**Kick-off: glass sheet handling robot**

Makers of insulating glass still lift panes by hand or hoist onto the near-vertical wall of their line. It is slow, and people get hurt. We will build a floor-mounted six-axis robot arm with a vacuum gripper that takes dry, washed panes from a rack and sets them on that wall. Plan for 300 a year.

**Work**
- Payload 325 kg at the tool flange, gripper included. Heavier frames will follow with other grippers.
- The first gripper carries upright panes up to 75 kg, held by friction with a factor of two, and panes down to 400 × 250 mm.
- Reach at least 2.8 m from the column's axis to the wrist centre. The column turns through at least 320°.
- Joint speeds, floor to flange: 75, 60, 60, 100, 100 and 160°/s.
- Placing repeats within 0.5 mm at the cups.
- Some customers will want other reaches later. That change should leave the drives alone.

**Limits**
- Complete robot under 3,000 kg.
- Standing base, connections included, within 1.3 × 1.0 m of floor.

**Interfaces**
- Tool flange to ISO 9409-1, 160 mm bolt circle.
- Three-phase 400 V drives in a separate cabinet, 24 V, and air at 6 bar.

**Surroundings and safety**
- Three shifts in a hall with glass dust and splashing water. Motors, connectors, oil spaces and electronics to IP67.
- Every axis holds its load when power fails. Service staff can release one axis at a time, and no single fault may release a second.
- ISO 10218-1 applies.

**Cost and supply**
This is a middle-priced machine in its class: cost matters, but a stopped line costs the customer more. We have our own machining and assembly halls. Suppliers nearby offer sheet metal, welding, forging, foundry work in several metals, gears, springs, plastics, coating and electronics, and drive components can be bought.

The designer's answer:

**What the load asks of each axis**

The pane hangs in front of the flange. With a gripper 170 mm deep to the cup lips and 250 mm from wrist centre to flange, the load may sit 420 mm from axis 5. That is 325 × 9.81 × 0.42 = 1.34 kN m, about 1.4 with the tilting head. Axis 4 sees the same when the wrist is bent square.

The arm lengths are 330 mm from column to shoulder, 1,225 mm for the lower arm, and 1,556 mm along and 165 mm up to the wrist. With the lower arm at its 85° limit, the wrist centre reaches 330 + 1,220 + 1,565 = 3,115 mm. The payload at the flange then puts 325 × 9.81 × 3.035 = 9.7 kN m on axis 2. With the arm's own weight I estimate 22 kN m there and 8.9 kN m on axis 3.

**Taking half the weight off the shoulder**

Without help, axis 2 would need 22,000 / 330 = 67 N m held at the motor, before losses. The 6.6 kW motor is rated for 42. A counterweight 1 m behind the shoulder would need 1.2 t to give 11.8 kN m, which breaks the 3 t limit. A gas spring is compact, but its charge must be watched through three-shift work. I choose steel springs.

Three nested springs sit in a swinging iron housing and pull on a pin 115 mm from axis 2. Together they have a rate of 308 N/mm. They pull about 68 kN with the arm upright, and 68 + 0.308 × 114 = 103 kN at the end of the stroke. The lever there is 115 mm, so they give 11.8 kN m. Over its whole range, axis 2 is left with an estimated 11.1 kN m at most, or 11.6 with the load at the cups.

The price is a highly stressed piece of frame. The spring housing's cradle stands on a solid shelf with six M20 screws. I estimate that its heel lifts 0.15 mm at full pull and that the shelf's root cycles between 75 and 125 MPa. Both need a test, and the screws' fatigue under that lift must be worked out before release; if they fall short, the shelf must be thicker.

**Motors and reducers**

Cycloidal reducers with their own main bearings drive axes 1, 2, 3, 5 and 6, so these joints need no separate bearings apart from a floating support opposite gearbox 5. Three equal 6.6 kW motors serve the big axes.

- Axis 1: 240:1, rated 8.5 and peak 14 kN m, against an estimated peak need of 11.
- Axis 2: 330:1. The motor gives 42 × 330 × 0.845 = 11.7 kN m continuously, against 11.6 held. The reducer is rated 11 kN m at 15 rpm; at the motor's rated speed the joint turns at only 4.5 rpm, where the reducer bears more.
- Axis 3: 300:1, rated 10.4 kN m at up to 5 rpm. It needs 8.9, or 9.4 with the load at the cups.
- Axes 4 and 5: 3.5 kW each, 154:1 and 189:1, rated 1.5 kN m against 1.4.
- Axis 6: 2 kW, 111:1, rated 0.6 kN m. This holds the full load up to 0.18 m off centre.

**Keeping the middle of the arm hollow**

Cables must turn with axes 1 and 4. A motor on the column's axis would block them, so motor 1 stands aside and drives a centre gear round a tube of 106 mm bore. The bundle there is 88 mm.

At axis 4 the motor lies beside the arm tube and turns it through three spur stages, 6 × 4.29 × 6 = 154. The case-hardened gears run on fixed centres, with pinion shafts picked by tooth thickness. The play left at the tube is 1.7 minutes, or 0.2 mm at 420 mm. Taper roller bearings about 0.42 m apart carry the tube; the rear one sees roughly 20 kN.

Motors 5 and 6 could sit at the elbow and drive through concentric shafts, but then every other reach would need new drive shafts. Motor 5 weighs 15 kg and sits 1.28 m from axis 3, which costs 0.19 kN m, about 2% of that axis's load. Both motors go into the wrist.

**Castings, and one piece that sets the reach**

The main links are hollow, with bolt rings and bearing seats at odd angles. Welded boxes would need many plates, jigs and stress relief for each arm, and 300 a year will not pay for dies. Sand-cast ductile iron fits. It asks for draft of about 1 to 2° on most faces, core openings, and usually 3 mm of stock where we machine.

The lower arm is a cored box about 290 × 165 mm. At its front cable window the section modulus is about 1.4 million mm³, so even the shoulder's full 22 kN m would give only 16 MPa. Its walls of 36 to 42 mm are there for stiffness.

The forearm could be one long tube. I split it into a driven tube, a plain extender 335 mm between faces, and the wrist. Another reach then needs another extender and new cable lengths and, unless a longer arm is to carry the full payload, no change to a drive.

Covers over the gears are sand-cast aluminium, and flat covers are laser-cut steel.

**Six cups, two of them fixed**

A 125 mm cup pulls 570 N. At a friction of 0.5 and a factor of two, five cups hold 73 kg and six hold 87 kg. I fit six and rate them at 85 kg.

The two middle cups are fixed. The outer four sit on air cylinders and draw back 15 mm, so a small pane is taken by the middle pair alone. Spread on the glass, that pair covers 275 × 135 mm. An aluminium box holds the valves, ejector and reservoir.

**Cables and the gripper's hose**

The motor harness crosses axes 2 and 3 in free loops of about 1,000 and 960 mm, between clamps and grommets. Motor 6's leads wind round axis 5 like a clock spring. The gripper's air and signal lines run in a 45 mm hose over the elbow, where a sprung carriage pays out 230 mm as the wrist moves.

**Brakes and stops**

Each motor has a spring-applied brake. On axis 2 it holds 90 × 330 = 29.7 kN m, more than the 22 that would remain if the balancer failed. On axes 3 to 6 the brakes hold 27, 3.1, 3.8 and 1.3 kN m, over twice the loads above. Each release button switches both ends of one brake coil to a separate service line. With the buttons alone, a stuck one would free a second axis as soon as another is pressed. So a selector switch on the boards' cover feeds one button at a time. It is set before the cabinet's service key makes the line live, and a stuck button can then free only the axis that is chosen.

Axis 1 has a soft steel pin that rocks over, so the column gets its whole turn. I estimate that it absorbs 8 kJ where the loaded arm brings 5.9. It is replaced after a hard hit.

**Assembly and service**

Frame, gearbox 1 and base are joined on a bench and lowered over two guide sleeves onto the foundation plate. Gearbox 2, lower arm and motor 2 follow, then the balancer. Its springs go in under a press, and four jack screws through its cover push the rod out while the eye is pinned. The boards go into the frame, and the elbow and wrist, built on benches, are bolted on. Harness, oil, calibration and gripper come last. Oil plugs are reached from outside, and the balancer's joint bearings are sealed and greased.

**Check against the brief**

- Payload 325 kg: not yet shown. Axis 2 has under 1% spare in its worst pose and axes 4 and 5 about 7%, all on estimates. Before release these moments must be recalculated from the parts' real weights, and a stronger motor or reducer fitted where one falls short. Motor 2's temperature in that pose and the tilting loads on the reducers' bearings are to be tested.
- Panes: met by calculation, 85 kg and down to 400 × 250 mm, on dry glass only. The friction of 0.5 is to be tested. The gripper uses little of the arm's payload.
- Reach and turn: met, 3.11 m and 360°.
- Speeds: met by the gearing, for short moves. Axis 2 needs 3,300 rpm, its motor's limit; whether it lifts the full load at that speed is to be tested.
- Repeatability of 0.5 mm: to be tested. Only axis 4's play is worked out.
- Other reaches: met through the extender for shorter arms, missed for longer ones. A longer one would overload axis 2 at full payload. Question to the buyer: may longer arms be rated below 325 kg, by an amount to be worked out for each extender, so that the drives can stay?
- Mass: met, 2,700 kg.
- Floor: met, 1,150 × 900 mm over plate and connector lid, which leaves 150 mm behind the lid for cable plugs.
- Flange and supplies: met, with eleven M12 threads on the 160 mm circle, 400 V motors, 24 V brakes and valves, and an air coupling good for 10 bar.
- Three shifts: open. The lives of gears, bearings and balancer springs have to be calculated for the line's duty.
- IP67: missed at the gripper, whose box is open and whose valves and vacuum switch have no such rating. Before release, the gripper's 24 V units, and the coupling that joins their cables to the hose's, must be exchanged for IP67 types with sealed plugs; they will cost more, and whether they fit the box has to be worked out. The model still has the old units and coupling. On the arm it is to be tested; passages that carry only sheathed cable are open.
- Holding and single release: met by design, as the selector switch feeds only one brake at a time. Single release is to be tested.
- ISO 10218-1: to be assessed.
- Cost: not costed.

One limit remains in use: with the hose fitted, the controller must restrict axes 4 and 6 to what the carriage can pay out. The loops and the clock-spring leads need a life test.

design.py (build123d, millimetres) builds the pieces and their assembly, and ends with product, the parts list, where each made piece names the folder of its shop programs. Its other words: bodies: what moves as one, the first standing still; joins: how the copies of a body hold; joints: a tree, each at 0 in the pose drawn; stops: copies that meet at the end of a range; loops: pins that close a linkage; couples: gears, screws, belts and cables; followers: pushed along until they touch; springs: their two ends; cables: drawn only; order: each copy with the way it comes from, and how far; show: about six seconds of the product at work; stands: false if it is held, hung or bolted down; mounted: what a wall, door or bench holds; pushed: stays until it is moved on; yearly: how many are made in a year; spec: the ratings, loads, sizes and flows of such a product; drives: what moves each axis; tools: tool points with their payload. Part 1 of 6:

FILE: design.py
"""Six-axis heavy arm with a vacuum gripper for glass sheets.

Each link has its own frame: X forward, Y to the robot's left, Z up, with the lower arm upright and the upper arm level.
"""
import math
from bisect import bisect
from collections import namedtuple
from functools import cache
from itertools import accumulate

from build123d import *


# ================================================================ the arm's axes
PLATE_T = 40
SHOULDER_X, SHOULDER_Z = 330, 780  # axis 2 from axis 1 and from the underside of the base
LOWER_ARM = 1225  # axis 2 to axis 3
ELBOW_UP = 165  # axis 3 to axis 4
UPPER_ARM = 1556  # axis 3 to the wrist centre
FLANGE_X = 250  # wrist centre to the tool face
HEADING = 90  # the base's forward, from +X
POSE = {1: 90, 2: -41, 3: 57, 4: 0, 5: -16, 6: 0}
RANGE = {1: (-180, 180), 2: (-60, 85), 3: (-180, 60), 4: (-300, 300), 5: (-100, 100), 6: (-360, 360)}
SPEED = {1: 75, 2: 60, 3: 60, 4: 100, 5: 100, 6: 160}  # degrees a second
PAYLOAD = 325  # kg

BASE = Pos(0, 0, PLATE_T) * Rot(0, 0, HEADING)
FRAME = BASE * Rot(0, 0, POSE[1])
LOWER = FRAME * Pos(SHOULDER_X, 0, SHOULDER_Z) * Rot(0, POSE[2], 0)
ELBOW = LOWER * Pos(0, 0, LOWER_ARM) * Rot(0, POSE[3], 0)
HOUSING = ELBOW * Pos(0, 0, ELBOW_UP)
TUBE = HOUSING * Rot(POSE[4], 0, 0)
WRIST = TUBE * Pos(UPPER_ARM, 0, 0)
TILT = WRIST * Rot(0, POSE[5], 0)
TOOL = TILT * Pos(FLANGE_X, 0, 0) * Rot(POSE[6], 0, 0)

# ================================================================ drawing aids
X, Y, Z = Vector(1, 0, 0), Vector(0, 1, 0), Vector(0, 0, 1)
ORIGIN = Vector(0, 0, 0)
STOCK = 3  # machining stock on castings
TIGHT, PRESS, LARGE_PRESS = 0.02, 0.04, 0.08  # interference on the diameter: of a small bearing ring, of a hub or pin, and of a ring over 80 across
PILOT_PLAY = 0.12  # on the diameter, off a made spigot; motors and reducers come with spigots 0.04 under size, and the bores that centre a gear mesh or a second bearing are gauged and finished to H7
DRAFT = 2  # degrees
PITCH = {3: 0.5, 4: 0.7, 5: 0.8, 6: 1, 8: 1.25, 10: 1.5, 12: 1.75, 16: 2, 20: 2.5, 24: 3}  # ISO 261 coarse
CLEAR = {3: 3.4, 4: 4.5, 5: 5.5, 6: 6.6, 8: 9, 10: 11, 12: 13.5, 16: 17.5, 20: 22, 24: 26}  # ISO 273 medium
HEAD = {3: 5.5, 4: 7, 5: 8.5, 6: 10, 8: 13, 10: 16, 12: 18, 16: 24, 20: 30}  # ISO 4762
SINK = {4: 8, 5: 10, 6: 11, 8: 15, 10: 18, 12: 20, 16: 26, 20: 33}  # DIN 974 counterbores
WASHER_16, HEAD_SEAT_D, HEAD_SEAT = (17, 30, 3), 34, 2  # the main bolt rings' hardened washers, and the spot faces under them


def sin(degrees):
    return math.sin(math.radians(degrees))


def cos(degrees):
    return math.cos(math.radians(degrees))


def tan(degrees):
    return math.tan(math.radians(degrees))


def polar(radius, angle):
    return radius * cos(angle), radius * sin(angle)


def facing(way, at=ORIGIN):
    """The plane through a point that looks along way."""
    way = Vector(way)
    return Plane(at, Y if abs(way.X) > 0.99 else X - way * way.dot(X), way)


def spots(way, at, points):
    """Points in the plane through at. They are (x, y) across Z, (x, z) across Y and (y, z) across X."""
    u, v = (Y, Z) if abs(way.X) > 0.99 else (X, Z) if abs(way.Y) > 0.99 else (X, Y)
    return [Vector(at) + u * a + v * b for a, b in points]


def ring(d, count, first=0):
    """A bolt circle."""
    return [polar(d / 2, first + 360 * k / count) for k in range(count)]


def corners4(width, height):
    return [(a * width / 2, b * height / 2) for a, b in ((1, 1), (-1, 1), (-1, -1), (1, -1))]


def rounded(points):
    """Each corner (x, y) or (x, y, size) as (start, end, middle of its arc or None). A size over 0 is a radius, under 0 a chamfer."""
    out = []
    for before, here, after in zip(points[-1:] + points[:-1], points, points[1:] + points[:1]):
        p, size = Vector(*here[:2]), here[2] if len(here) > 2 else 0
        a, b = (Vector(*before[:2]) - p).normalized(), (Vector(*after[:2]) - p).normalized()
        half = a.get_angle(b) / 2
        leg = size / tan(half) if size > 0 else -size
        out.append((p + a * leg, p + b * leg, p + (a + b).normalized() * (size / sin(half) - size) if size > 0 else None))
    return out


def outline(points, plane=Plane.XY):
    """A sketch face from its corners."""
    turns, edges = rounded(list(points)), []
    for (start, end, middle), following in zip(turns, turns[1:] + turns[:1]):
        if middle is not None:
            edges.append(Edge.make_three_point_arc(start, middle, end))
        elif (end - start).length > 1e-6:
            edges.append(Edge.make_line(start, end))
        if (following[0] - end).length > 1e-6:
            edges.append(Edge.make_line(end, following[0]))
    face = Face(Wire(edges))
    return plane * (face if face.normal_at().Z > 0 else -face)


def box_outline(x0, x1, y0, y1, radius=0):
    return [(x0, y0, radius), (x1, y0, radius), (x1, y1, radius), (x0, y1, radius)]


def belt(circles):
    """The corners of the outline that wraps circles (x, y, radius), listed anticlockwise. A negative radius is a hollow."""
    lines, out = [], []
    for (x0, y0, r0), (x1, y1, r1) in zip(circles, circles[1:] + circles[:1]):
        lines.append(math.degrees(math.atan2(y1 - y0, x1 - x0) - math.acos((r0 - r1) / math.hypot(x1 - x0, y1 - y0))))
    for (x, y, r), a, b in zip(circles, lines[-1:] + lines[:-1], lines):
        sweep = (b - a) % 360 if r > 0 else -((a - b) % 360)
        parts = math.ceil(abs(sweep) / 120)
        for k in range(parts):
            dx, dy = polar(r / cos(sweep / parts / 2), a + sweep * (k + 0.5) / parts)
            out.append((x + dx, y + dy, abs(r)))
    return out


def inset(points, by):
    """The same anticlockwise outline, moved inward."""
    out = []
    for before, here, after in zip(points[-1:] + points[:-1], points, points[1:] + points[:1]):
        p = Vector(*here[:2])
        a, b = (p - Vector(*before[:2])).normalized(), (Vector(*after[:2]) - p).normalized()
        moved = p + (Z.cross(a) + Z.cross(b)) * (by / (1 + a.dot(b)))
        radius = here[2] - math.copysign(1, a.cross(b).Z) * by if len(here) > 2 and here[2] else 0
        out.append((moved.X, moved.Y, max(radius, 1) if radius else 0))
    return out


def turned(profile, way=Z, at=ORIGIN):
    """A solid of revolution from corners (radius, height along way)."""
    return facing(way, at) * Solid.revolve(outline(profile, Plane.XZ), 360, Axis.Z)


def rod(d, z0, z1, way=Z, at=ORIGIN):
    return Solid.make_cylinder(d / 2, abs(z1 - z0), facing(way, Vector(at) + way * min(z0, z1)))


def tube_profile(bore, d, z0, z1, chamfer=0):
    return [(bore / 2, z0, -chamfer), (d / 2, z0, -chamfer), (d / 2, z1, -chamfer), (bore / 2, z1, -chamfer)]


def boss(d, z0, z1, way=Z, at=ORIGIN, edge=3, draft=DRAFT):
    """A drafted round boss: d across at z0, rising to z1."""
    return turned([(0, z0), (d / 2, z0), (d / 2 - abs(z1 - z0) * tan(draft), z1, edge), (0, z1)], way, at)


def level(way, height):
    """The sketch plane across an axis at that coordinate, with the directions of spots()."""
    return Plane.YZ.offset(height) if abs(way.X) > 0.99 else Plane.XZ.offset(-height) if abs(way.Y) > 0.99 else Plane.XY.offset(height)


def prism(points, way, z0, z1):
    """An outline across the axis way (X, Y or Z), from one coordinate to another."""
    return Solid.extrude(outline(points, level(way, z0)), way * (z1 - z0))


def drafted(points, way, z0, z1, edge=0, draft=DRAFT):
    """An anticlockwise outline at z0, drafted toward z1, where its edge is rounded."""
    rims = [outline(inset(points, by), level(way, z)).outer_wire() for z, by in ((z0, 0), (z1, abs(z1 - z0) * tan(draft)))]
    solid = Solid.make_loft(rims, ruled=True)
    return solid.fillet(edge, [e for e in solid.edges() if all(abs((e @ t).dot(way) - z1) < 1e-3 for t in (0, 0.5, 1))]) if edge else solid


def split_drafted(points, way, z0, z1, edge=0, draft=DRAFT, parting=0):
    """An outline that is widest at the parting, drafted toward z0 and z1."""
    return drafted(points, way, parting, z0, edge, draft) + drafted(points, way, parting, z1, edge, draft)


def slot(x, y, length, width, upright=False):
    """The corners of a slot with all but round ends."""
    a, b = (width / 2, length / 2) if upright else (length / 2, width / 2)
    return box_outline(x - a, x + a, y - b, y + b, width / 2 - 1)


def shifted(points, x, y):
    return [(p[0] + x, p[1] + y, *p[2:]) for p in points]


def both_sides(points):
    """Half a contour, and its mirror image."""
    return points + [(-p[0], *p[1:]) for p in points[::-1]]


def along(circles, by, places):
    """Points by so much inside the outline round circles; places: (which circle, angle)."""
    return [(circles[k][0] + (circles[k][2] - by) * cos(angle), circles[k][1] + (circles[k][2] - by) * sin(angle)) for k, angle in places]


def section(x, y0, y1, z0, z1, above, below, mid, slope):
    """The outline across X at x: y0 to y1 wide at height mid, z0 to z1 high. above, below: 2 is an ellipse, 6 nearly square. Both halves lean in by slope."""
    y, half, edges = (y0 + y1) / 2, (y1 - y0) / 2, []
    for high, power in ((z1 - mid, above), (z0 - mid, below)):
        lean = min(slope * abs(high), 0.6 * half)
        turns = [k * math.pi / 400 for k in range(401)]
        rise = [abs(math.sin(t)) ** (2 / power) if 0 < k < 400 else 0 for k, t in enumerate(turns)]
        fine = [Vector(x, y + (half - lean * r) * math.copysign(abs(math.cos(t)) ** (2 / power), math.cos(t)), mid + high * r) for t, r in zip(turns, rise)]
        run = [0, *accumulate((b - a).length for a, b in zip(fine, fine[1:]))]
        places = [(bisect(run, s := run[-1] * k / 16) - 1, s) for k in range(1, 16)]
        points = [fine[0], *(fine[i] + (fine[i + 1] - fine[i]) * ((s - run[i]) / (run[i + 1] - run[i])) for i, s in places), fine[-1]]
        ways = [Vector(0, -lean, way * high).normalized() * (run[-1] / 16) for way in (1, -1)]
        edges.append(Edge.make_spline(points, ways, parameters=list(range(17)), scale=False))
    return Wire(edges)


def even(rows, count):
    """Rows at even steps, on curves that pass through the given ones and never overshoot them."""
    steps = [math.hypot(b[0] - a[0], max(abs(v - u) for u, v in zip(a[1:5], b[1:5]))) for a, b in zip(rows, rows[1:])]
    rates = [[(v - u) / h for u, v in zip(a, b)] for a, b, h in zip(rows, rows[1:], steps)]
    slopes = [rates[0], *([2 * p * q / (p + q) if p * q > 0 else 0 for p, q in zip(a, b)] for a, b in zip(rates, rates[1:])), rates[-1]]
    out = []
    for i in range(count):
        s, k = i * sum(steps) / (count - 1), 0
        while k < len(steps) - 1 and s > steps[k]:
            s, k = s - steps[k], k + 1
        t, h = s / steps[k], steps[k]
        out.append([(1 + 2 * t) * (1 - t) ** 2 * a + t * (1 - t) ** 2 * h * p + t * t * (3 - 2 * t) * b + t * t * (t - 1) * h * q for a, b, p, q in zip(rows[k], rows[k + 1], slopes[k], slopes[k + 1])])
    return out


def body(rows, mid, at=Plane.XY, count=20, draft=DRAFT):
    """A smooth solid along X through rows (x, y0, y1, z0, z1, fullness above, fullness below), widest at the height mid."""
    return Solid.make_loft([at * section(*row, mid, tan(draft)) for row in even(rows, count)])


# ================================================================ machined features; way points out of the metal
Flat = namedtuple("Flat", "name way at stock", defaults=(STOCK,))  # all that stands above this plane is faced off
Seat = namedtuple("Seat", "name way at d depth cored lead fit", defaults=(0, 1, True))  # a bore or spot face; cored: the hole that is there before
Spigot = namedtuple("Spigot", "name way at d depth outer lead", defaults=(1,))  # the metal round a pilot is cut down to its shoulder
Recess = namedtuple("Recess", "name way at width height radius depth")
Drilled = namedtuple("Drilled", "name way points d depth sink", defaults=(None,))  # sink: a counterbore (d, depth)
Reamed = namedtuple("Reamed", "name way points d depth")
Tapped = namedtuple("Tapped", "name way points d depth pitch through", defaults=(None, 0))  # through: the depth that the drill goes on to


def spot_face(name, way, at, d, height, cored=0):
    """A flat seat at the point at, cleared to height above it."""
    return Seat(name, way, Vector(at) + way * height, d, height, cored, 0, False)


def pad_face(name, way, at, width, length, height, radius=12):
    return Recess(name, way, Vector(at) + way * height, width, length, radius, height)


def head_seats(holes):
    """A spot face round each of the holes, cut into the casting's skin."""
    return [spot_face("screw head", holes.way, point - holes.way * HEAD_SEAT, HEAD_SEAT_D, HEAD_SEAT + 1, holes.d) for point in holes.points]


def zero_mark(way, point):
    """One of the two drilled dots that stand in line when an axis is at zero"""
    return Drilled("zero mark", way, [Vector(point) + way], 4, 4)


def moved(points, way, by):
    return [point + way * by for point in points]


def tap_drill(cut):
    """Diameter and depth of the hole under a thread."""
    pitch = cut.pitch or PITCH[cut.d]
    return round(cut.d - pitch + 0.01, 1), cut.through or cut.depth + 3 * pitch


def cutters(cut):
    """The room that a machined feature takes out."""
    if isinstance(cut, Flat):
        return [rod(4000, 0, 60, cut.way, cut.at)]
    if isinstance(cut, Seat):
        r = cut.d / 2
        mouth = [(r, -cut.lead), (r + cut.lead, 0)] if cut.lead else [(r, 0)]
        return [turned([(0, -cut.depth), (r, -cut.depth), *mouth, (0, 0)], cut.way, cut.at)]
    if isinstance(cut, Spigot):
        r = cut.d / 2
        return [turned([(r, -cut.depth), (cut.outer / 2, -cut.depth), (cut.outer / 2, 0), (r - cut.lead, 0), (r, -cut.lead)], cut.way, cut.at)]
    if isinstance(cut, Recess):
        return [Solid.extrude(outline(box_outline(-cut.width / 2, cut.width / 2, -cut.height / 2, cut.height / 2, cut.radius), facing(cut.way, cut.at)), -cut.way * cut.depth)]
    if isinstance(cut, Tapped):
        core, deep = tap_drill(cut)
        steps = [(core / 2, -deep), (core / 2, -cut.depth)] if deep > cut.depth else []
        profile = [(0, -deep), *steps, (cut.d / 2, -cut.depth), (cut.d / 2, 0), (0, 0)]
    elif isinstance(cut, Drilled) and cut.sink:
        profile = [(0, -cut.depth), (cut.d / 2, -cut.depth), (cut.d / 2, -cut.sink[1]), (cut.sink[0] / 2, -cut.sink[1]), (cut.sink[0] / 2, 0), (0, 0)]
    else:
        profile = [(0, -cut.depth), (cut.d / 2, -cut.depth), (cut.d / 2, 0), (0, 0)]
    hole = turned(profile)
    return [facing(cut.way, point) * hole for point in cut.points]


def machine(cuts):
    """Cuts the listed features, one after the other, from the part that is being built."""
    for cut in cuts:
        add(cutters(cut), mode=Mode.SUBTRACT, clean=False)


# ================================================================ spur gears
Gear = namedtuple("Gear", "module teeth shift")
BACKLASH = 0.15  # at the standard centres
PRESSURE_ANGLE = 20


def pitch_radius(gear):
    return gear.module * gear.teeth / 2


def tip_radius(gear):
    return pitch_radius(gear) + gear.module * (1 + gear.shift)


def tooth_gaps(gear, z0, z1):
    """The gaps that the hob cuts, as one ring; a tooth stands on +X."""
    base, root, tip = pitch_radius(gear) * cos(PRESSURE_ANGLE), tip_radius(gear) - 2.25 * gear.module, tip_radius(gear) + 0.1 * gear.module
    thick = gear.module * (math.pi / 2 + 2 * gear.shift * tan(PRESSURE_ANGLE)) - BACKLASH / 2
    involute = lambda angle: math.tan(angle) - angle
    half = lambda r: math.degrees(thick / 2 / pitch_radius(gear) + involute(math.radians(PRESSURE_ANGLE)) - involute(math.acos(min(base / r, 1))))
    radii = [max(base, root) + (tip - max(base, root)) * f for f in (0, 0.1, 0.3, 0.6, 1)]
    edges, step = [], 360 / gear.teeth
    for k in range(gear.teeth):
        up, down = ([Vector(*polar(r, k * step + side * half(r))) for r in radii[::-side]] for side in (-1, 1))
        feet = [Vector(*polar(root, k * step + a)) for a in (-half(root), half(root), step - half(root))]
        edges += [Edge.make_spline(up), Edge.make_line(up[-1], down[0]), Edge.make_spline(down), Edge.make_line(feet[1], feet[2])]
        if base > root:
            edges += [Edge.make_line(feet[0], up[0]), Edge.make_line(down[-1], feet[1])]
    return Solid.extrude(Pos(0, 0, z0) * Face(Wire.make_circle(tip + 1), [Wire(edges)]), Z * (z1 - z0))


# ================================================================ servo motors: flange face on z = 0, shaft along +Z
Motor = namedtuple("Motor", "flange flange_t flange_corner body corner length cap pilot circle screw shaft shaft_length shield stator rotor")  # shield: how far back the rear bearing lies; stator, rotor: their diameters
LARGE = Motor(190, 20, 120, 168, 96, 280, 75, 180, 215, 12, 35, 40, 204, 160, 110)  # axes 1 to 3
MEDIUM = Motor(156, 15, 93, 120, 68, 245, 60, 110, 165, 10, 24, 32, 174, 110, 66)  # axes 4 and 5
SMALL = Motor(110, 12, 67, 84, 47, 195, 45, 80, 118, 8, 19, 30, 134, 78, 55)  # axis 6
END_WINDING = 10  # the tooth coils stand so far out of the stator's stack
MOTOR_PILOT_H = 6
MOTOR_CORD, MOTOR_GROOVE_W, MOTOR_GROOVE_DEPTH = 2, 2.8, 1.6  # O-rings, squeezed by a fifth
REAR_PILOT, FLANGE_RING_R = {MEDIUM: 143, SMALL: 100}, {MEDIUM: 74.5, SMALL: 52}  # motors 5 and 6 pass through their wall: they are centred and sealed behind the flange
ELBOW_SOCKET, ELBOW_SOCKET_H, PLUG_GRIP = 26, 15, 9  # angled sockets of motors 4 and 5, and their plugs
LOW_SOCKET_H = 7  # motor 6's sockets pass through its window with it, and are plugged through the hollow of axis 5
Plug = namedtuple("Plug", "thread d length")
MOTOR_PLUG_SIZES = {"Motor plug": Plug(23, 26, 58), "Signal plug": Plug(17, 22, 58), "Small power plug": Plug(15, 19, 42), "Small signal plug": Plug(12, 15, 42)}  # the threads differ, so that none fits another's socket
PLUG_PAIRS = {MEDIUM: ("Motor plug", "Signal plug"), SMALL: ("Small power plug", "Small signal plug")}
CAP_SCREWS = ring(164, 4, 45)  # on the end of a large motor
MOTOR_SEAL_Z, MOTOR_SEAL_W = -1.5, 6  # a lip seal before the front bearing keeps the gear oil from winding and brake
RUNNING = 0.04  # play inside bought units
CROSS_PIN_Z = 20
SPRING_PIN_D, SPRING_PIN_L = 6, 40
KEY_W, KEY_H = 6, 2.5  # the key in a motor shaft that drives a reducer


def octagon(across, corner, radius=6):
    a, b = across / 2, corner * math.sqrt(2) - across / 2
    return [(x, y, radius) for x, y in ((a, -b), (a, b), (b, a), (-b, a), (-a, b), (-a, -b), (-b, -a), (b, -a))]


def motor_holes(motor):
    return ring(motor.circle, 4, 45)


def motor_inside(motor):
    """Bore of the housing, diameter of the rotor, outside of the bearings and their width, and where the rear shield lies"""
    return motor.stator, motor.rotor, 2 * motor.shaft, motor.flange_t - 4, -motor.shield


def motor_sockets(motor):
    """The power and the resolver socket: their root, the way that they look, and how far they stand out."""
    if motor is MEDIUM:
        return [Vector(12, y, -motor.length - ELBOW_SOCKET_H) for y in (-34, -2)], -X, PLUG_GRIP
    if motor is SMALL:
        return [Vector(0, motor.body / 2, z) for z in (-94, -116)], Y, LOW_SOCKET_H
    return [Vector(x, -motor.body / 2 - 2, motor.cap / 2 - motor.length) for x in (-24, 24)], -Y, 16


def motor_socket_bosses(motor):
    points, way, height = motor_sockets(motor)
    if motor is MEDIUM:
        elbows = [prism(box_outline(p.X, p.X + ELBOW_SOCKET, p.Y - ELBOW_SOCKET / 2, p.Y + ELBOW_SOCKET / 2, 3), Z, p.Z - ELBOW_SOCKET / 2, 1 - motor.length) for p in points]
        return elbows + [rod(MOTOR_PLUG_SIZES[name].thread, -3, height, way, point) for point, name in zip(points, PLUG_PAIRS[motor])]
    if motor is SMALL:
        return [rod(MOTOR_PLUG_SIZES[name].thread, -1, height, way, point) for point, name in zip(points, PLUG_PAIRS[motor])]
    return [rod(d, -3, height, way, point) for point, d in zip(points, (28, 22))]


def make_motor_plug(name):
    """Bought screwed plug: its mouth on z = 0, its cable toward +Z."""
    plug = MOTOR_PLUG_SIZES[name]
    bore, r = plug.thread / 2, plug.d / 2
    return make_turned([(bore, 0), (r, 0, -0.5), (r, plug.length - 14, -1), (r - 3, plug.length - 14), (r - 3, plug.length, 2), (0, plug.length), (0, PLUG_GRIP + 1), (bore, PLUG_GRIP + 1)])


def make_motor_housing(motor):
    bore, _, race, width, shield = motor_inside(motor)
    with BuildPart() as housing:
        extrude(outline(octagon(motor.flange, motor.flange_corner)), -motor.flange_t, dir=Z)
        add(prism(octagon(motor.body, motor.corner), Z, motor.cap - motor.length, -motor.flange_t))
        add(turned(tube_profile(race, motor.pilot - 0.04, 0, MOTOR_PILOT_H)))
        add(turned(tube_profile(motor.pilot - 2 * MOTOR_GROOVE_DEPTH, motor.pilot, (MOTOR_PILOT_H - MOTOR_GROOVE_W) / 2, (MOTOR_PILOT_H + MOTOR_GROOVE_W) / 2)), mode=Mode.SUBTRACT)
        if motor in REAR_PILOT:
            add(turned(tube_profile(race, REAR_PILOT[motor] - 0.04, -motor.flange_t - MOTOR_PILOT_H, 1 - motor.flange_t, 0.5)))
            add(turned(tube_profile(2 * FLANGE_RING_R[motor] - MOTOR_GROOVE_W, 2 * FLANGE_RING_R[motor] + MOTOR_GROOVE_W, -motor.flange_t, MOTOR_GROOVE_DEPTH - motor.flange_t)), mode=Mode.SUBTRACT)
        for side in range(4):  # cooling grooves
            add([Rot(0, 0, 90 * side) * prism(box_outline(motor.body / 2 - 3, motor.body, y - 3, y + 3), Z, motor.cap - motor.length + 10, -motor.flange_t - 10) for y in (-0.2 * motor.body, 0.2 * motor.body)], mode=Mode.SUBTRACT)
        add([rod(race, -motor.length, 5), rod(bore, shield + width, -motor.flange_t - 2), rod(bore, -motor.length, shield)], mode=Mode.SUBTRACT)
        machine([Drilled("flange", Z, spots(Z, ORIGIN, motor_holes(motor)), CLEAR[motor.screw], motor.flange_t)])
        if motor is SMALL:
            add(motor_socket_bosses(motor))
    return housing.part


def make_o_ring(radius, cord, z):
    with BuildPart() as o_ring:
        with Locations((0, 0, z)):
            Torus(radius, cord / 2)
    return o_ring.part


def make_pilot_o_ring(motor):
    return make_o_ring(motor.pilot / 2 - MOTOR_GROOVE_DEPTH + MOTOR_CORD / 2, MOTOR_CORD, MOTOR_PILOT_H / 2)


def make_flange_o_ring(motor):
    return make_o_ring(FLANGE_RING_R[motor], MOTOR_CORD, MOTOR_GROOVE_DEPTH - MOTOR_CORD / 2 - motor.flange_t)


def make_motor_cap(motor):
    with BuildPart() as cap:
        add(prism(octagon(motor.body + 4 * (motor is LARGE), motor.corner, 8), Z, -motor.length, motor.cap - motor.length))
        fillet(cap.edges().group_by(Axis.Z)[0], 5)
        add(prism(octagon(motor.body - 8, motor.corner - 4), Z, 4 - motor.length, motor.cap - motor.length), mode=Mode.SUBTRACT)
        if motor is not SMALL:
            add(motor_socket_bosses(motor))
        if motor is LARGE:
            with Locations([seat(-Z, (x, y, -motor.length)) for x, y in CAP_SCREWS]):
                add(make_button_screw(6, 3))
    return cap.part


def make_motor_stator(motor):
    bore, rotor, _, width, shield = motor_inside(motor)
    z0, z1 = shield + width + 3, -motor.flange_t - 5
    with BuildPart() as stator:
        add(turned(tube_profile(rotor + 1.6, bore, z0 + END_WINDING, z1 - END_WINDING)))
        add(turned(tube_profile(rotor + 4, bore - 6, z0, z1, 2)))  # end windings
    return stator.part


def make_motor_rotor(motor):
    _, rotor, _, width, shield = motor_inside(motor)
    r, head = motor.shaft / 2, END_WINDING + 4
    with BuildPart() as shaft:
        add(turned([(0, motor.shaft_length), (r, motor.shaft_length, -1), (r, -width - 2.05), (r + 3, -width - 2.05), (r + 3, -motor.flange_t - head), (rotor / 2, -motor.flange_t - head), (rotor / 2, shield + width + head),
                    (r + 3, shield + width + head), (r + 3, shield + width + 0.05), (r, shield + width + 0.05), (r, 6 - motor.length), (0, 6 - motor.length)]))
        if motor is MEDIUM:
            add(rod(SPRING_PIN_D, -r, r, Y, (0, 0, CROSS_PIN_Z)), mode=Mode.SUBTRACT)
        else:
            add(prism(box_outline(0, r + KEY_H, -KEY_W / 2, KEY_W / 2), Z, 8, motor.shaft_length - 3))
    return shaft.part


def make_motor_bearing(motor):
    _, _, race, width, _ = motor_inside(motor)
    with BuildPart() as bearing:
        add(turned(tube_profile(motor.shaft + RUNNING, race, 0, width, 0.5)))
    return bearing.part


def motor_bearings(motor):
    _, _, _, width, shield = motor_inside(motor)
    return [Pos(0, 0, -width - 2), Pos(0, 0, shield)]


def make_motor_seal(motor):
    return Pos(0, 0, MOTOR_SEAL_Z) * make_lip_seal(motor.shaft, motor_inside(motor)[2], MOTOR_SEAL_W)


def make_motor_brake(motor):
    bore, _, _, _, shield = motor_inside(motor)
    depth = round(0.17 * motor.length)
    with BuildPart() as brake:
        add(turned(tube_profile(motor.shaft + 1, bore - 8, shield - depth, shield)))
        add(turned(tube_profile(0.55 * bore, 0.8 * bore, shield - depth + 4, shield - 0.45 * depth)), mode=Mode.SUBTRACT)  # coil
        add(turned(tube_profile(motor.shaft, 0.8 * bore, shield - 0.25 * depth, shield - 0.15 * depth)), mode=Mode.SUBTRACT)  # friction disk
    return brake.part


def make_motor_resolver(motor):
    top = motor_inside(motor)[4] - round(0.17 * motor.length)
    with BuildPart() as resolver:
        add(turned(tube_profile(motor.shaft + 1, motor.shaft + 30, top - 22, top, 1)))
    return resolver.part


# ================================================================ cycloidal reducers: the case's rear flange face on z = 0, output along +Z
# Teeth, lobes, pins and rollers are left out, and disks and cranks ride with the carrier
Reducer = namedtuple("Reducer", "flange flange_t barrel pilot_h height out hollow case_holes case_screw out_holes out_screw crank_r input_r spur")
BALANCER_PIN_R, BALANCER_PIN_ANGLE = 115, 195
REDUCER = {
    1: Reducer(548, 28, 480, 15, 96, 420, 150, ring(514, 16, 11.25), 16, ring(340, 12, 15), 16, 140, 92, 12),
    2: Reducer(470, 32, 410, 15, 153, 350, 40, ring(440, 24), 16, ring(290, 18, BALANCER_PIN_ANGLE + 10)[1:-1], 16, 80, 14.5, 18),
    3: Reducer(395, 28, 330, 20, 110, 290, 36, ring(364, 20, 9), 12, ring(236, 16, 11.25), 16, 68, 14, 18),
    5: Reducer(222, 15, 184, 12, 70, 150, 26, ring(204, 12, 15), 8, [polar(54, 60 + 120 * k + a) for k in range(3) for a in (-15, 15)], 12, 38, 11, 12),
    6: Reducer(196, 15, 160, 10, 60, 128, 20, ring(178, 12, 15), 8, ring(76, 8, 22.5), 10, 32, 8, 12),
}
RATIO = {1: 240, 2: 330, 3: 300, 5: 81, 6: 111}
ECCENTRIC = 1.2
CORD, GROOVE_DEPTH = 3, 2.4  # O-rings
DISK_RING_R = 55  # the O-ring under the turning disk
OUT_DEPTH = {16: 30, 12: 20, 10: 18}  # thread in the output flange
OUT_DOWELS = {5: (ring(116, 3), 12, 12), 6: ([polar(22, 90)], 6, 8)}  # in the output flange: places, diameter, depth
DRAIN_1 = (0, 110)  # the oil port in the carrier of gearbox 1
PLUG_D, PLUG_PITCH = 16, 1.5  # DIN 908 M16 x 1.5
PILOT_BEARING = (10, REDUCER[5].hollow, 8)  # 6000: it carries the inner end of axis 5's input shaft


def reducer_inside(n):
    """Radius of the case's bore and of the bearings' bore, the bearings' width, and the z of the rear and the front bearing."""
    r = REDUCER[n]
    width = 16 if r.barrel > 300 else 9
    return r.out / 2 + 8, r.out / 2 - 0.6 * width, width, 4 - r.pilot_h, r.height - 2.5 * width - 4


def reducer_posts(n):
    """Where the carrier's posts pass through the cycloid disks, and their diameter."""
    r = REDUCER[n]
    return (r.out_holes, 20) if n == 5 else (ring(2 * r.crank_r + 0.1 * r.out * (n != 1), 3, 60), round(0.2 * r.out * (0.7 if n == 1 else 1)))


def crank_d(n):
    return round(0.1 * REDUCER[n].out)


def o_ring_z(n):
    return REDUCER[n].flange_t + 10 if n == 5 else -REDUCER[n].pilot_h / 2


def make_reducer_case(n):
    r = REDUCER[n]
    bore, _, width, rear, front = reducer_inside(n)
    barrel, nose = r.barrel / 2 - 0.02, r.height - 12
    with BuildPart() as case:
        add(turned([(bore, -r.pilot_h), (barrel, -r.pilot_h, -1), (barrel, 0), (r.flange / 2, 0, -1), (r.flange / 2, r.flange_t, -1), (barrel, r.flange_t), (barrel, nose, -1), (bore, nose),
                    (bore, front), (bore - 5, front), (bore - 5, rear + width), (bore, rear + width)]))
        add(turned(tube_profile(r.barrel - 2 * GROOVE_DEPTH, r.barrel + 1, o_ring_z(n) - 2, o_ring_z(n) + 2)), mode=Mode.SUBTRACT)
        machine([Drilled("case", -Z, spots(Z, ORIGIN, r.case_holes), r.case_screw if n == 2 else CLEAR[r.case_screw], r.flange_t)])
    return case.part


def make_reducer_carrier(n):
    r = REDUCER[n]
    _, seat, width, rear, front = reducer_inside(n)
    out, hole, seat = r.out / 2 - 0.02, r.hollow / 2, seat - RUNNING / 2
    posts, post_d = reducer_posts(n)
    with BuildPart() as carrier:
        add(turned([(hole * (n == 1), front), (seat, front), (seat, front + width + 0.05), (out, front + width + 0.05), (out, r.height, -1), (hole * (n == 1), r.height)]))
        add([rod(post_d, rear + width, front, Z, (x, y, 0)) for x, y in posts])
        add(turned([(hole, -r.pilot_h), (seat + 4, -r.pilot_h), (seat + 4, rear - 0.05), (seat, rear - 0.05), (seat, rear + width), (hole, rear + width)]))
        add([rod(crank_d(n), -r.pilot_h, front + 5, Z, (x, y, 0)) for x, y in ring(2 * r.crank_r, 3)], mode=Mode.SUBTRACT)
        if n == 6:
            add(turned(tube_profile(2 * DISK_RING_R - 4, 2 * DISK_RING_R + 4, r.height - GROOVE_DEPTH, r.height)), mode=Mode.SUBTRACT)
        if n == 1:
            add(rod(PLUG_D, front, r.height, Z, (*DRAIN_1, 0)), mode=Mode.SUBTRACT)
        if n in OUT_DOWELS:
            points, d, depth = OUT_DOWELS[n]
            machine([Reamed("dowels", Z, spots(Z, Z * r.height, points), d, depth)])
        through = n == 5
        machine([Drilled("output", Z, spots(Z, Z * r.height, r.out_holes), CLEAR[r.out_screw] if through else r.out_screw, r.height + r.pilot_h if through else OUT_DEPTH[r.out_screw])])
    return carrier.part


def make_main_bearing(n):
    bore, seat, width, _, _ = reducer_inside(n)
    with BuildPart() as bearing:
        add(turned(tube_profile(2 * seat, 2 * bore, 0, width, 0.5)))
    return bearing.part


def main_bearings(n):
    return [Pos(0, 0, z) for z in reducer_inside(n)[3:]]


def disk_t(n):
    _, _, width, rear, front = reducer_inside(n)
    return (front - rear - width) / 2


def make_cycloid_disk(n):
    r = REDUCER[n]
    posts, post_d = reducer_posts(n)
    with BuildPart() as disk:
        with BuildSketch():
            Circle(reducer_inside(n)[0] - 5.5 - ECCENTRIC)
            Circle(r.hollow / 2 + ECCENTRIC, mode=Mode.SUBTRACT)
            with Locations(*posts):
                Circle(post_d / 2 + ECCENTRIC + 0.3, mode=Mode.SUBTRACT)
            with PolarLocations(r.crank_r, 3):
                Circle(crank_d(n) / 2 + 2, mode=Mode.SUBTRACT)
        extrude(amount=disk_t(n) - 0.5)
    return disk.part


def cycloid_disks(n):
    _, _, width, rear, _ = reducer_inside(n)
    return [Pos(side * ECCENTRIC, 0, rear + width + k * disk_t(n)) for k, side in enumerate((1, -1))]


def spur_z(n):
    """The level of the first stage's gears, behind the carrier."""
    return -REDUCER[n].pilot_h - 2 - REDUCER[n].spur, -REDUCER[n].pilot_h - 2


def make_crank(n):
    r = REDUCER[n]
    with BuildPart() as crank:
        add(rod(crank_d(n), spur_z(n)[1], reducer_inside(n)[4] + 5))
        add([place * rod(crank_d(n) + 4, 0, disk_t(n)) for place in cycloid_disks(n)])
        add(rod(2 * (r.crank_r - r.input_r) - 0.6, *spur_z(n)))
    return crank.part


def cranks(n):
    return [Pos(x, y, 0) for x, y in ring(2 * REDUCER[n].crank_r, 3)]


def make_reducer_seal(n):
    r = REDUCER[n]
    bore, _, width, _, front = reducer_inside(n)
    with BuildPart() as seal:
        add(turned(tube_profile(r.out - 2, 2 * bore, max(r.height - 22, front + width + 0.5), r.height - 12)))  # its lip presses on the carrier
    return seal.part


def make_reducer_o_ring(n):
    return make_o_ring(REDUCER[n].barrel / 2 - GROOVE_DEPTH + CORD / 2, CORD, o_ring_z(n))


def make_disk_o_ring():
    return make_o_ring(DISK_RING_R, CORD, CORD / 2 - GROOVE_DEPTH)


def make_input_gear(motor, gear_r, z0, z1):
    """A reducer's input gear, keyed and pressed on the motor's shaft; z from the motor's flange."""
    hub, end = motor.shaft / 2 + 7, min(motor.shaft_length + 6, z0 - 1)
    with BuildPart() as gear:
        add(turned([(0, 5), (hub, 5, -1), (hub, end, -1), (gear_r - 2 * (z0 > end + 2), end), *([(gear_r - 2, z0), (gear_r, z0)] if z0 > end + 2 else []), (gear_r, z1, -1), (0, z1)]))
        add([rod(motor.shaft - TIGHT, 0, motor.shaft_length), prism(box_outline(0, motor.shaft / 2 + KEY_H + 0.2, -KEY_W / 2, KEY_W / 2), Z, 0, motor.shaft_length - 2)], mode=Mode.SUBTRACT)
    return gear.part


# ================================================================ base
PLATE_W, PLATE_CORNER, PLATE_HOLE = 900, 150, 520
FOOT_W, FOOT_CORNER, FOOT_T = 790, 90, 45
BASE_TOP, BASE_CEILING, BASE_UNDER = 185, 135, 4
BASE_CONE = [(0, 20), (366, 20), (366, 40), (340, 54, 30), (282, BASE_TOP, 14), (0, BASE_TOP)]
BASE_ROOM = [(0, -30), (280, -30), (276, 40, 40), (232, BASE_CEILING, 16), (80, BASE_CEILING), (78, BASE_TOP + 30), (0, BASE_TOP + 30)]
GUSSET_FOOT, GUSSET_TOP = box_outline(270, 492, -22, 22, 16), box_outline(270, 352, -16, 16, 12)
HOOD_X, HOOD_W, HOOD_WALL = -640, 370, 32
HOOD_WINDOW_W, HOOD_WINDOW_TOP = 250, 145
HATCH = box_outline(-590, -485, -120, 120, 20)
BASE_BOLTS = [polar(430, 45 + 90 * k + a) for k in range(4) for a in (-11, 11)]
FOOT_PAD = box_outline(352, 490, -118, 118, 30)
SLEEVES, SLEEVE_D, SLEEVE_SEAT = [BASE_BOLTS[0], BASE_BOLTS[4]], 45, 10
ANCHORS = corners4(844, 520) + corners4(520, 844)
# Axis 1's stop: the frame's nose rocks a pin over to the end of its pocket, so that the axis gets a whole turn.
# Hit at speed, the soft pin bends over the pocket's edge at some 160 kN and takes up 8 kJ, where the loaded arm brings 5.9; it is then replaced
STOP_X, STOP_D, STOP_TOP, STOP_LEAN = -400, 50, 282, 25
STOP_Y = 12  # opposite the middle of the frame's nose
STOP_AT, STOP_PIVOT = Vector(STOP_X, STOP_Y, 122), (25, 100)
STOP_MOUTH = slot(STOP_X, STOP_Y, 2 * ((BASE_TOP - STOP_AT.Z) * tan(STOP_LEAN) + STOP_D / 2 / cos(STOP_LEAN)), STOP_D + 8, True)
STOP_THROAT, STOP_BLOCK, STOP_BLOCK_Z = slot(STOP_X, STOP_Y, STOP_D + 14, STOP_D + 6, True), shifted(box_outline(-52, 52, -74, 74, 20), STOP_X, STOP_Y), 96
STOP_GUIDE_H = 44  # a rib on each side of the pocket, milled, keeps the pin from wandering along its pivot
CARRIER_1_Z, CARRIER_1_SCREW = BASE_TOP - 6, 70
HOOD_FACE = Plane((HOOD_X, 0, BASE_UNDER), Y, (-cos(DRAFT), 0, sin(DRAFT)))  # its y points down
SHEET_T = 3
CONNECTOR_PLATE_HOLES = [(x, y) for x in (-139, 139) for y in (-20, -85, -150)]
SOCKETS = {"Power socket": ((-70, -85), 48), "Signal socket": ((0, -110), 30), "Customer socket": ((70, -110), 30), "Air coupling": ((0, -50), 22), "Earth terminal": ((70, -50), 12), "Oil drain": ((-70, -30), 16)}  # place, thread
SOCKET_OUT, SOCKET_BACK, SOCKET_SHELL = 30, 18, 36  # a sealed shell behind the thread closes each socket round its cables
LID_HOLES = [(x, y) for x in (-600, -475) for y in (-150, 150)]
FLOOR_HOLES = [(x, y) for x in (-600, -475) for y in (-169, 169)]
ZERO_PIN_1 = polar(305, 154)  # with axis 1 at zero, a pin 8 drops through the frame into the base

BASE_BOLT_HOLES = Drilled("foundation bolts", Z, spots(Z, Z * FOOT_T, BASE_BOLTS), CLEAR[24], FOOT_T + STOCK + 1)
CARRIER_1_HOLES = Drilled("gearbox 1 carrier", -Z, spots(Z, Z * BASE_CEILING, REDUCER[1].out_holes), CLEAR[16], BASE_TOP - BASE_CEILING + 1)
CONNECTOR_TAPS = Tapped("connector plate", HOOD_FACE.z_dir, [HOOD_FACE.from_local_coords(p) for p in CONNECTOR_PLATE_HOLES], 6, 12)
LID_TAPS = Tapped("lid", Z, spots(Z, Z * BASE_TOP, LID_HOLES), 8, 13)
EARTH_TAP = Tapped("earth screw", -Z, [Vector(-455, -95, BASE_TOP - HOOD_WALL)], 8, 14)
EARTH_LUG = (8.4, 18, 2)
FLOOR_TAPS = Tapped("hood's floor", -Z, spots(Z, Z * BASE_UNDER, FLOOR_HOLES), 6, 12)
DRAIN_1_AT = Vector(DRAIN_1[0], -DRAIN_1[1], CARRIER_1_Z)
HARNESS_D, DRESS_D, TRUNK_D = 46, 38, 88  # the bundles: motor cables in the arm, the gripper's lines, and both together in the base
CLAMP_STUD, CLAMP_FOOT = 14, 12  # the harness's clamps: the length of their M10 stud, and from their foot to the cables
BASE_CLAMP = Tapped("harness clamp", -Z, [Vector(-300, -35, 106)], 10, CLAMP_STUD + 3)
SIDE_TAPS = [Tapped(name, way, spots(Y, way * (FOOT_W / 2), points), d, depth) for way in (Y, -Y) for name, points, d, depth in (("lifting eye", [(0, 24)], 16, 28), ("fork pocket", [(-32, 24), (32, 24)], 8, 16))]
BASE_CUTS = [
    BASE_BOLT_HOLES, CARRIER_1_HOLES, *head_seats(CARRIER_1_HOLES),
    Drilled("oil drain", -Z, [DRAIN_1_AT - Z * (CARRIER_1_Z - BASE_CEILING)], 24, BASE_TOP - BASE_CEILING + 1),
    Drilled("zero pin", Z, spots(Z, Z * BASE_TOP, [ZERO_PIN_1]), 8, 12),
    Flat("foot pads", -Z, ORIGIN),
    *[Seat("guide sleeve", -Z, (x, y, 0), SLEEVE_D, SLEEVE_SEAT, CLEAR[24]) for x, y in SLEEVES],
    Seat("gearbox 1 carrier", Z, Z * BASE_TOP, REDUCER[1].out + PILOT_PLAY, BASE_TOP - CARRIER_1_Z, 156),
    pad_face("stop pin's guides", Z, STOP_AT - Z * (STOP_GUIDE_H / 2 + 1), STOP_D + 1, 44, STOP_GUIDE_H + 2),
    Drilled("stop pin's pivot", -X, [STOP_AT - X * (STOP_PIVOT[1] / 2 + 4)], STOP_PIVOT[0], STOP_PIVOT[1] + 8),
    CONNECTOR_TAPS, LID_TAPS, EARTH_TAP, FLOOR_TAPS, BASE_CLAMP, *SIDE_TAPS,
]


@cache
def base_outside():
    half, hood = FOOT_W / 2, HOOD_W / 2
    with BuildPart() as base:
        add(drafted(box_outline(-half, half, -half, half, FOOT_CORNER), Z, BASE_UNDER, FOOT_T, 8))
        add(turned(BASE_CONE))
        gusset = Solid.make_loft([outline(GUSSET_FOOT, level(Z, FOOT_T - 5)).outer_wire(), outline(GUSSET_TOP, level(Z, BASE_TOP - 3)).outer_wire()], ruled=True)
        gusset = gusset.fillet(6, gusset.edges().group_by(Axis.Z)[-1])
        pad = drafted(FOOT_PAD, Z, BASE_UNDER, -STOCK, draft=10) & drafted(box_outline(8 - half, half - 8, 8 - half, half - 8, FOOT_CORNER - 8), Z, BASE_UNDER, -STOCK, draft=10).rotate(Axis.Z, 45)
        with PolarLocations(0, 4, 45):
            add([gusset, pad])
        add(drafted(box_outline(HOOD_X, -200, -hood, hood, 25), Z, BASE_UNDER, BASE_TOP, 12))
    return base.part


@cache
def base_room():
    hood = HOOD_W / 2 - HOOD_WALL
    with BuildPart() as room:
        add(turned(BASE_ROOM))
        add(drafted(box_outline(HOOD_X + HOOD_WALL, -335, -hood, hood, 22), Z, -20, BASE_TOP - HOOD_WALL, 10))
        add(drafted(box_outline(HOOD_X - 40, -200, -HOOD_WINDOW_W / 2, HOOD_WINDOW_W / 2, 20), Z, -25, HOOD_WINDOW_TOP, 12))
        add(drafted(HATCH, Z, BASE_TOP - HOOD_WALL - 10, BASE_TOP + 30))
        add([drafted(STOP_BLOCK, Z, BASE_TOP - HOOD_WALL + 1, STOP_BLOCK_Z, 6), boss(44, 40, 0, Z, BASE_CLAMP.points[0], draft=6)], mode=Mode.SUBTRACT)
        add(Solid.make_loft([outline(STOP_THROAT, level(Z, STOP_BLOCK_Z - 1)).outer_wire(), outline(STOP_MOUTH, level(Z, BASE_TOP)).outer_wire()], ruled=True))
        add(drafted(STOP_MOUTH, Z, BASE_TOP, BASE_TOP + 30))
        with Locations([STOP_AT + X * side * (STOP_D / 2 + 4) for side in (1, -1)]):
            Box(12, 20, STOP_GUIDE_H, mode=Mode.SUBTRACT)
    return room.part


@cache
def base_casting():
    return base_outside() - base_room()


def make_base():
    with BuildPart() as base:
        add(base_casting())
        machine(BASE_CUTS)
    return base.part


PLATE_TAPS = Tapped("base bolts", Z, spots(Z, ORIGIN, BASE_BOLTS), 24, PLATE_T + 6, through=PLATE_T + 10)
PLATE_ANCHORS = Drilled("anchors", Z, spots(Z, ORIGIN, ANCHORS), CLEAR[20], PLATE_T + 1)
PLATE_CUTS = [PLATE_ANCHORS, *[Seat("guide sleeve", Z, (x, y, 0), SLEEVE_D, SLEEVE_SEAT, 0) for x, y in SLEEVES], PLATE_TAPS]


def plate_blank():
    with BuildPart() as plate:
        with BuildSketch():
            add(outline([(x, y, -PLATE_CORNER) for x, y in corners4(PLATE_W, PLATE_W)]))
            Circle(PLATE_HOLE / 2, mode=Mode.SUBTRACT)
        extrude(amount=-PLATE_T)
    return plate.part


def make_foundation_plate():
    with BuildPart() as plate:
        add(plate_blank())
        machine(PLATE_CUTS)
    return plate.part


def make_turned(profile, cuts=()):
    """A plain turned piece about Z."""
    with BuildPart() as piece:
        revolve(outline(profile, Plane.XZ), Axis.Z)
        machine(cuts)
    return piece.part


Sheet = namedtuple("Sheet", "corners thickness holes windows cuts", defaults=((), ()))  # corners, or a disk's diameter; holes: ((x, y), diameter); cuts: what is drilled afterwards


def make_flat(sheet):
    """A piece cut from sheet."""
    with BuildPart() as piece:
        with BuildSketch():
            add(outline(sheet.corners)) if isinstance(sheet.corners, list) else Circle(sheet.corners / 2)
            for place, d in sheet.holes:
                with Locations(place):
                    Circle(d / 2, mode=Mode.SUBTRACT)
            for window in sheet.windows:
                add(outline(window), mode=Mode.SUBTRACT)
        extrude(amount=sheet.thickness)
        machine(sheet.cuts)
    return piece.part


def clearance(points, screw):
    return [(point, CLEAR[screw]) for point in points]


def tapped_through(name, points, d, thickness):
    return Tapped(name, Z, spots(Z, Z * thickness, points), d, thickness + 2 * PITCH[d])


GUIDE_SLEEVE = tube_profile(CLEAR[24], SLEEVE_D - 0.06, -SLEEVE_SEAT, SLEEVE_SEAT - 1, 1)
STOP_PIN = [(0, -STOP_D / 2), (STOP_D / 2, -STOP_D / 2, STOP_D / 2 - 1), (STOP_D / 2, STOP_TOP - STOP_AT.Z, -3), (0, STOP_TOP - STOP_AT.Z)]  # about its pivot
STOP_EYE = Drilled("pivot", X, [X * (STOP_D / 2)], STOP_PIVOT[0] + 0.5, STOP_D + 1)
CONNECTOR_PLATE = Sheet(box_outline(-150, 150, -164, -2, 8), SHEET_T, [*clearance(CONNECTOR_PLATE_HOLES, 6), *((place, d + 0.5) for place, d in SOCKETS.values())])
BASE_LID = Sheet(box_outline(-700, -455, -180, 180, 12), SHEET_T, clearance(LID_HOLES, 8))
HOOD_FLOOR = Sheet(box_outline(HOOD_X + 1, -PLATE_W / 2 - 2, -HOOD_W / 2 + 2, HOOD_W / 2 - 2, 22), SHEET_T, clearance(FLOOR_HOLES, 6))  # it shuts the hood where that overhangs the plate
NIPPLE_NECK, NIPPLE_L = CARRIER_1_Z - BASE_CEILING + 4, 80


def make_guide_sleeve():
    return make_turned(GUIDE_SLEEVE)


def make_stop_pin():
    return make_turned(STOP_PIN, [STOP_EYE])


def make_connector_plate():
    return make_flat(CONNECTOR_PLATE)


def make_base_lid():
    return make_flat(BASE_LID)


def make_hood_floor():
    return make_flat(HOOD_FLOOR)


def make_socket(d, out, back, shell=0):
    """A bought bulkhead fitting with a thread d and a sealed insert: its mouth stands outside a wall on z = 0."""
    rear = [(0, -back - shell), (d / 2 - 1, -back - shell, -1), (d / 2 - 1, -back)] if shell else [(0, -back)]
    return make_turned([*rear, (d / 2, -back), (d / 2, 0), (d / 2 + 5, 0), (d / 2 + 5, 5), (d / 2 + 1, 5), (d / 2 + 1, out, -1), (d / 2 - 2.5, out), (d / 2 - 2.5, out / 2), (0, out / 2)])


def make_drain_nipple():
    """Bought hose nipple with a long neck, its sealing face on z = 0."""
    with BuildPart() as nipple:
        add([rod(PLUG_D, -12, 0), rod(21, 0, NIPPLE_NECK), hexagon(22, NIPPLE_NECK, NIPPLE_NECK + 8), rod(13, NIPPLE_NECK + 8, NIPPLE_L)])
        add(rod(10, -12, NIPPLE_L), mode=Mode.SUBTRACT)
    return nipple.part


def clamp_axis(bore):
    return CLAMP_FOOT + bore / 2


def make_clamp(bore):
    """Bought hinged cable clamp with a rubber lining: its foot on z = 0, the cables along X."""
    with BuildPart() as clamp:
        add([rod(10, -CLAMP_STUD, 0), rod(20, 0, CLAMP_FOOT), rod(bore + 8, -11, 11, X, Z * clamp_axis(bore))])
        add(rod(bore, -11, 11, X, Z * clamp_axis(bore)), mode=Mode.SUBTRACT)
    return clamp.part


def make_lock_nut(d):
    with BuildPart() as nut:
        with BuildSketch():
            RegularPolygon(d / 2 + 3, 6, major_radius=False)
            Circle(d / 2, mode=Mode.SUBTRACT)
        extrude(amount=-5)
    return nut.part


# ================================================================ frame
SKIRT_R, SKIRT_Z, SKIRT_TOP = 285, 275, 335
FLUTES, FLUTE_D, FLUTE_TOP = [polar(298, 7.5 + 15 * k) for k in (*range(1, 13), 21, 22)], 44, 316  # none under the cradle's shelf
GEAR_ROOM_R, GEAR_ROOM_TOP = 235, 332
PLATFORM = belt([(0, 0, 290), (-238, 178, 45), (0, 0, 290), (-242, -392, 40), (-50, -392, 40)])
PLATFORM_SECTION = [(0, 322), (440, 331), (440, 362), (0, 370), (-440, 362), (-440, 331)]
PAD_Z = 360
SHELF = [(0, SKIRT_Z + 1), (SKIRT_R + 1, SKIRT_Z + 1), (SKIRT_R + 9, 289, 24), (365, 294, 200), (600, 304), (600, 340), (0, 340)]  # the cradle's shelf is solid, and sweeps into the skirt from above the stop pin
SIDE_PAD, SIDE_PAD_Y = box_outline(-100, 100, 326, 366, 10), 293
SHOULDER = Vector(SHOULDER_X, 0, SHOULDER_Z)
SHOULDER_R, SHOULDER_LEFT, SHOULDER_RIGHT = 250, 10, -34
SHOULDER_WALL = belt([(122, 348, 32), (410, 277, 40), (SHOULDER_X, SHOULDER_Z, SHOULDER_R)])
CASE_2_Y, MOTOR_2_Y = -75, 35

SHOULDER_RING = [(0, -20), (SHOULDER_R - 6, -20), (SHOULDER_R - 9, CASE_2_Y - STOCK, 2), (0, CASE_2_Y - STOCK)]
SHOULDER_BOSS = [(0, 4), (186, 4), (186, SHOULDER_LEFT - 2), (172, SHOULDER_LEFT + 4, 10), (158, MOTOR_2_Y + STOCK, 8), (0, MOTOR_2_Y + STOCK)]
SHOULDER_ROOM = [(0, -90), (202, -90), (200, SHOULDER_RIGHT, 6), (150, SHOULDER_RIGHT, 8), (138, 0, 10), (86, 0), (87, 50), (0, 50)]
BOX, BOX_Y, BOX_WALL = [(92, 350, 28), (388, 350, 28), (388, 622, 28), (136, 622, 28)], 240, 22
BOX_HOLES = [(113, 394), (375, 394), (375, 500), (371, 605), (262, 609), (150, 605)]
BUTTRESS, BUTTRESS_Y = [(100, 338, 16), (416, 338, 24), (446, 450, 24), (330, 494, 200), (100, 558, 24)], -176
BUTTRESS_POCKETS = [[(144, 392, 14), (232, 392, 14), (232, 470, 14), (144, 496, 14)], [(278, 384, 14), (378, 384, 14), (388, 420, 14), (278, 458, 14)]]
BOX_GLAND, BOX_GLAND_D, GROMMET_L, GLAND_WAYS = Vector(105, 120, 470), 50, 40, ring(28, 6)
MOTOR_1 = Vector(-165, 100, PAD_Z)
CABLE_TUBE_D, CABLE_TUBE_BORE, COLLAR_Z = 130, 106, 335
Bearing = namedtuple("Bearing", "bore d width cup cone", defaults=(0,))  # cup, cone: the widths of a taper roller bearing's rings
CENTRE_BEARING = Bearing(120, 150, 16, 16)  # 61824
CABLE_TUBE_SEAL = (CENTRE_BEARING.bore, REDUCER[1].hollow, 12)
TRUNNION = Vector(-310, -320, 612)
CRADLE_FOOT_X, CRADLE_FOOT_Y, CRADLE_ROW_Y = 280, 108, 75
CRADLE_BOLTS = [(x, y) for y in (-CRADLE_ROW_Y, CRADLE_ROW_Y) for x in (55, 105, 215)]  # four at the rear, where the balancer's pull lifts the foot
CRADLE_DOWELS = [(160, y) for y in (-CRADLE_ROW_Y, CRADLE_ROW_Y)]
CRADLE_PIN = (16, 40)  # two spring pins share the pull with the screws, and give to the scatter of their holes
PEG_D, PEG_H, PEG_SEAT, PEG_SINK, PEG_LOBE_R = 64, 76, 60, 36, 52
PEG_2_R, PEG_2_Y, LUG_2_ANGLE, PEG_2_GAP = 275, CASE_2_Y + 3, 90, 21.3  # the gap: degrees from the lower arm's lug to the peg, at the end of the range
PEGS_2 = [polar(PEG_2_R, LUG_2_ANGLE - RANGE[2][1] - PEG_2_GAP), polar(PEG_2_R, LUG_2_ANGLE - RANGE[2][0] + PEG_2_GAP)]
PLUGS_1 = spots(Z, Z * PAD_Z, [(20, 195), (25, -185)])
PLUGS_2 = spots(Y, SHOULDER + Y * MOTOR_2_Y, [(0, 122), (-122, 0)])
DRAIN_2_WAY, DRAIN_2_Y = X.rotate(Axis.Y, 65), -48  # low in the shoulder's ring, clear of the buttress
BUTTRESS_DRAFT, FRAME_CLAMP_Y, FRAME_CLAMP_Z = 1.2, (-60, -124), 515
ZERO_LUG, ZERO_LUG_Y = box_outline(-28, 28, SHOULDER_R - 20, PEG_2_R + 16, 12), SHOULDER_LEFT - 2  # with axis 2 at zero, a pin 8 passes through it into the lower arm's lug


def plug_holes(name, way, points, wall):
    return Tapped(name, way, points, PLUG_D, 16, PLUG_PITCH, wall)


def motor_taps(motor, way, at, depth):
    return Tapped("motor", way, spots(way, at, motor_holes(motor)), motor.screw, depth)


def peg_taps(points):
    return Tapped("stop pegs", -Y, moved(points, Y, PEG_SEAT), 12, 25)


def peg_hollows(seats):
    """The pegs' seats as they are cast."""
    return [boss(PEG_D - 2 * STOCK, -STOCK - 1, PEG_SEAT - STOCK, Y, point) for point in seats]


def peg_lobe(x, z, y0, y1, edge):
    """The lobe that carries a stop peg at (x, z), from the rim of a hub about the origin."""
    lobe = belt([(0.8 * x, 0.8 * z, PEG_LOBE_R - 5), (x, z, PEG_LOBE_R)])
    return drafted(lobe, Y, 0, y0, draft=1.2) + drafted(lobe, Y, 0, y1, edge)


CASE_1_TAPS = Tapped("gearbox 1 case", -Z, spots(Z, Z * SKIRT_Z, REDUCER[1].case_holes), 16, 30)
CASE_2_HOLES = Drilled("gearbox 2 case", Y, spots(Y, SHOULDER + Y * SHOULDER_LEFT, [(x, z) for x, z in REDUCER[2].case_holes if z > -120 or z < -210 and x < 10]), CLEAR[16], SHOULDER_LEFT - CASE_2_Y + STOCK + 1)
MOTOR_1_TAPS, MOTOR_2_TAPS = motor_taps(LARGE, Z, MOTOR_1, 19), motor_taps(LARGE, Y, SHOULDER + Y * MOTOR_2_Y, 22)
CRADLE_TAPS = [Tapped("cradle", Z, spots(Z, (TRUNNION.X, TRUNNION.Y, PAD_Z), row), 20, 42, through=drilled) for row, drilled in ((CRADLE_BOLTS[:3], 72), (CRADLE_BOLTS[3:], 50))]  # the outer row goes through
CRADLE_DOWEL_HOLES = Reamed("cradle's dowels", Z, spots(Z, (TRUNNION.X, TRUNNION.Y, PAD_Z), CRADLE_DOWELS), CRADLE_PIN[0], 22)
BOX_TAPS = Tapped("board cover", Y, spots(Y, Y * BOX_Y, BOX_HOLES), 6, 14)
PEG_2_SEATS = spots(Y, SHOULDER + Y * PEG_2_Y, PEGS_2)
PEG_2_TAPS = peg_taps(PEG_2_SEATS)
PLUG_1_TAPS, PLUG_2_TAPS = plug_holes("oil plugs 1", Z, PLUGS_1, 30), plug_holes("oil plugs 2", Y, PLUGS_2, 35)
DRAIN_2_TAP = plug_holes("oil drain 2", DRAIN_2_WAY, [SHOULDER + Y * DRAIN_2_Y + DRAIN_2_WAY * (SHOULDER_R - 7)], 48)
FRAME_CLAMPS = Tapped("harness clamps", -X.rotate(Axis.Z, BUTTRESS_DRAFT), [Vector(BUTTRESS[0][0] - (y + 20) * tan(BUTTRESS_DRAFT), y, FRAME_CLAMP_Z) for y in FRAME_CLAMP_Y], 10, CLAMP_STUD + 3)
RIB_TAPS = [Tapped("switch cam", way, [way * SKIRT_R + Z * (SKIRT_Z + 20)], 8, 11) for way in (X.rotate(Axis.Z, angle) for angle in range(30, 180, 15))]  # one in each of ten ribs of the skirt
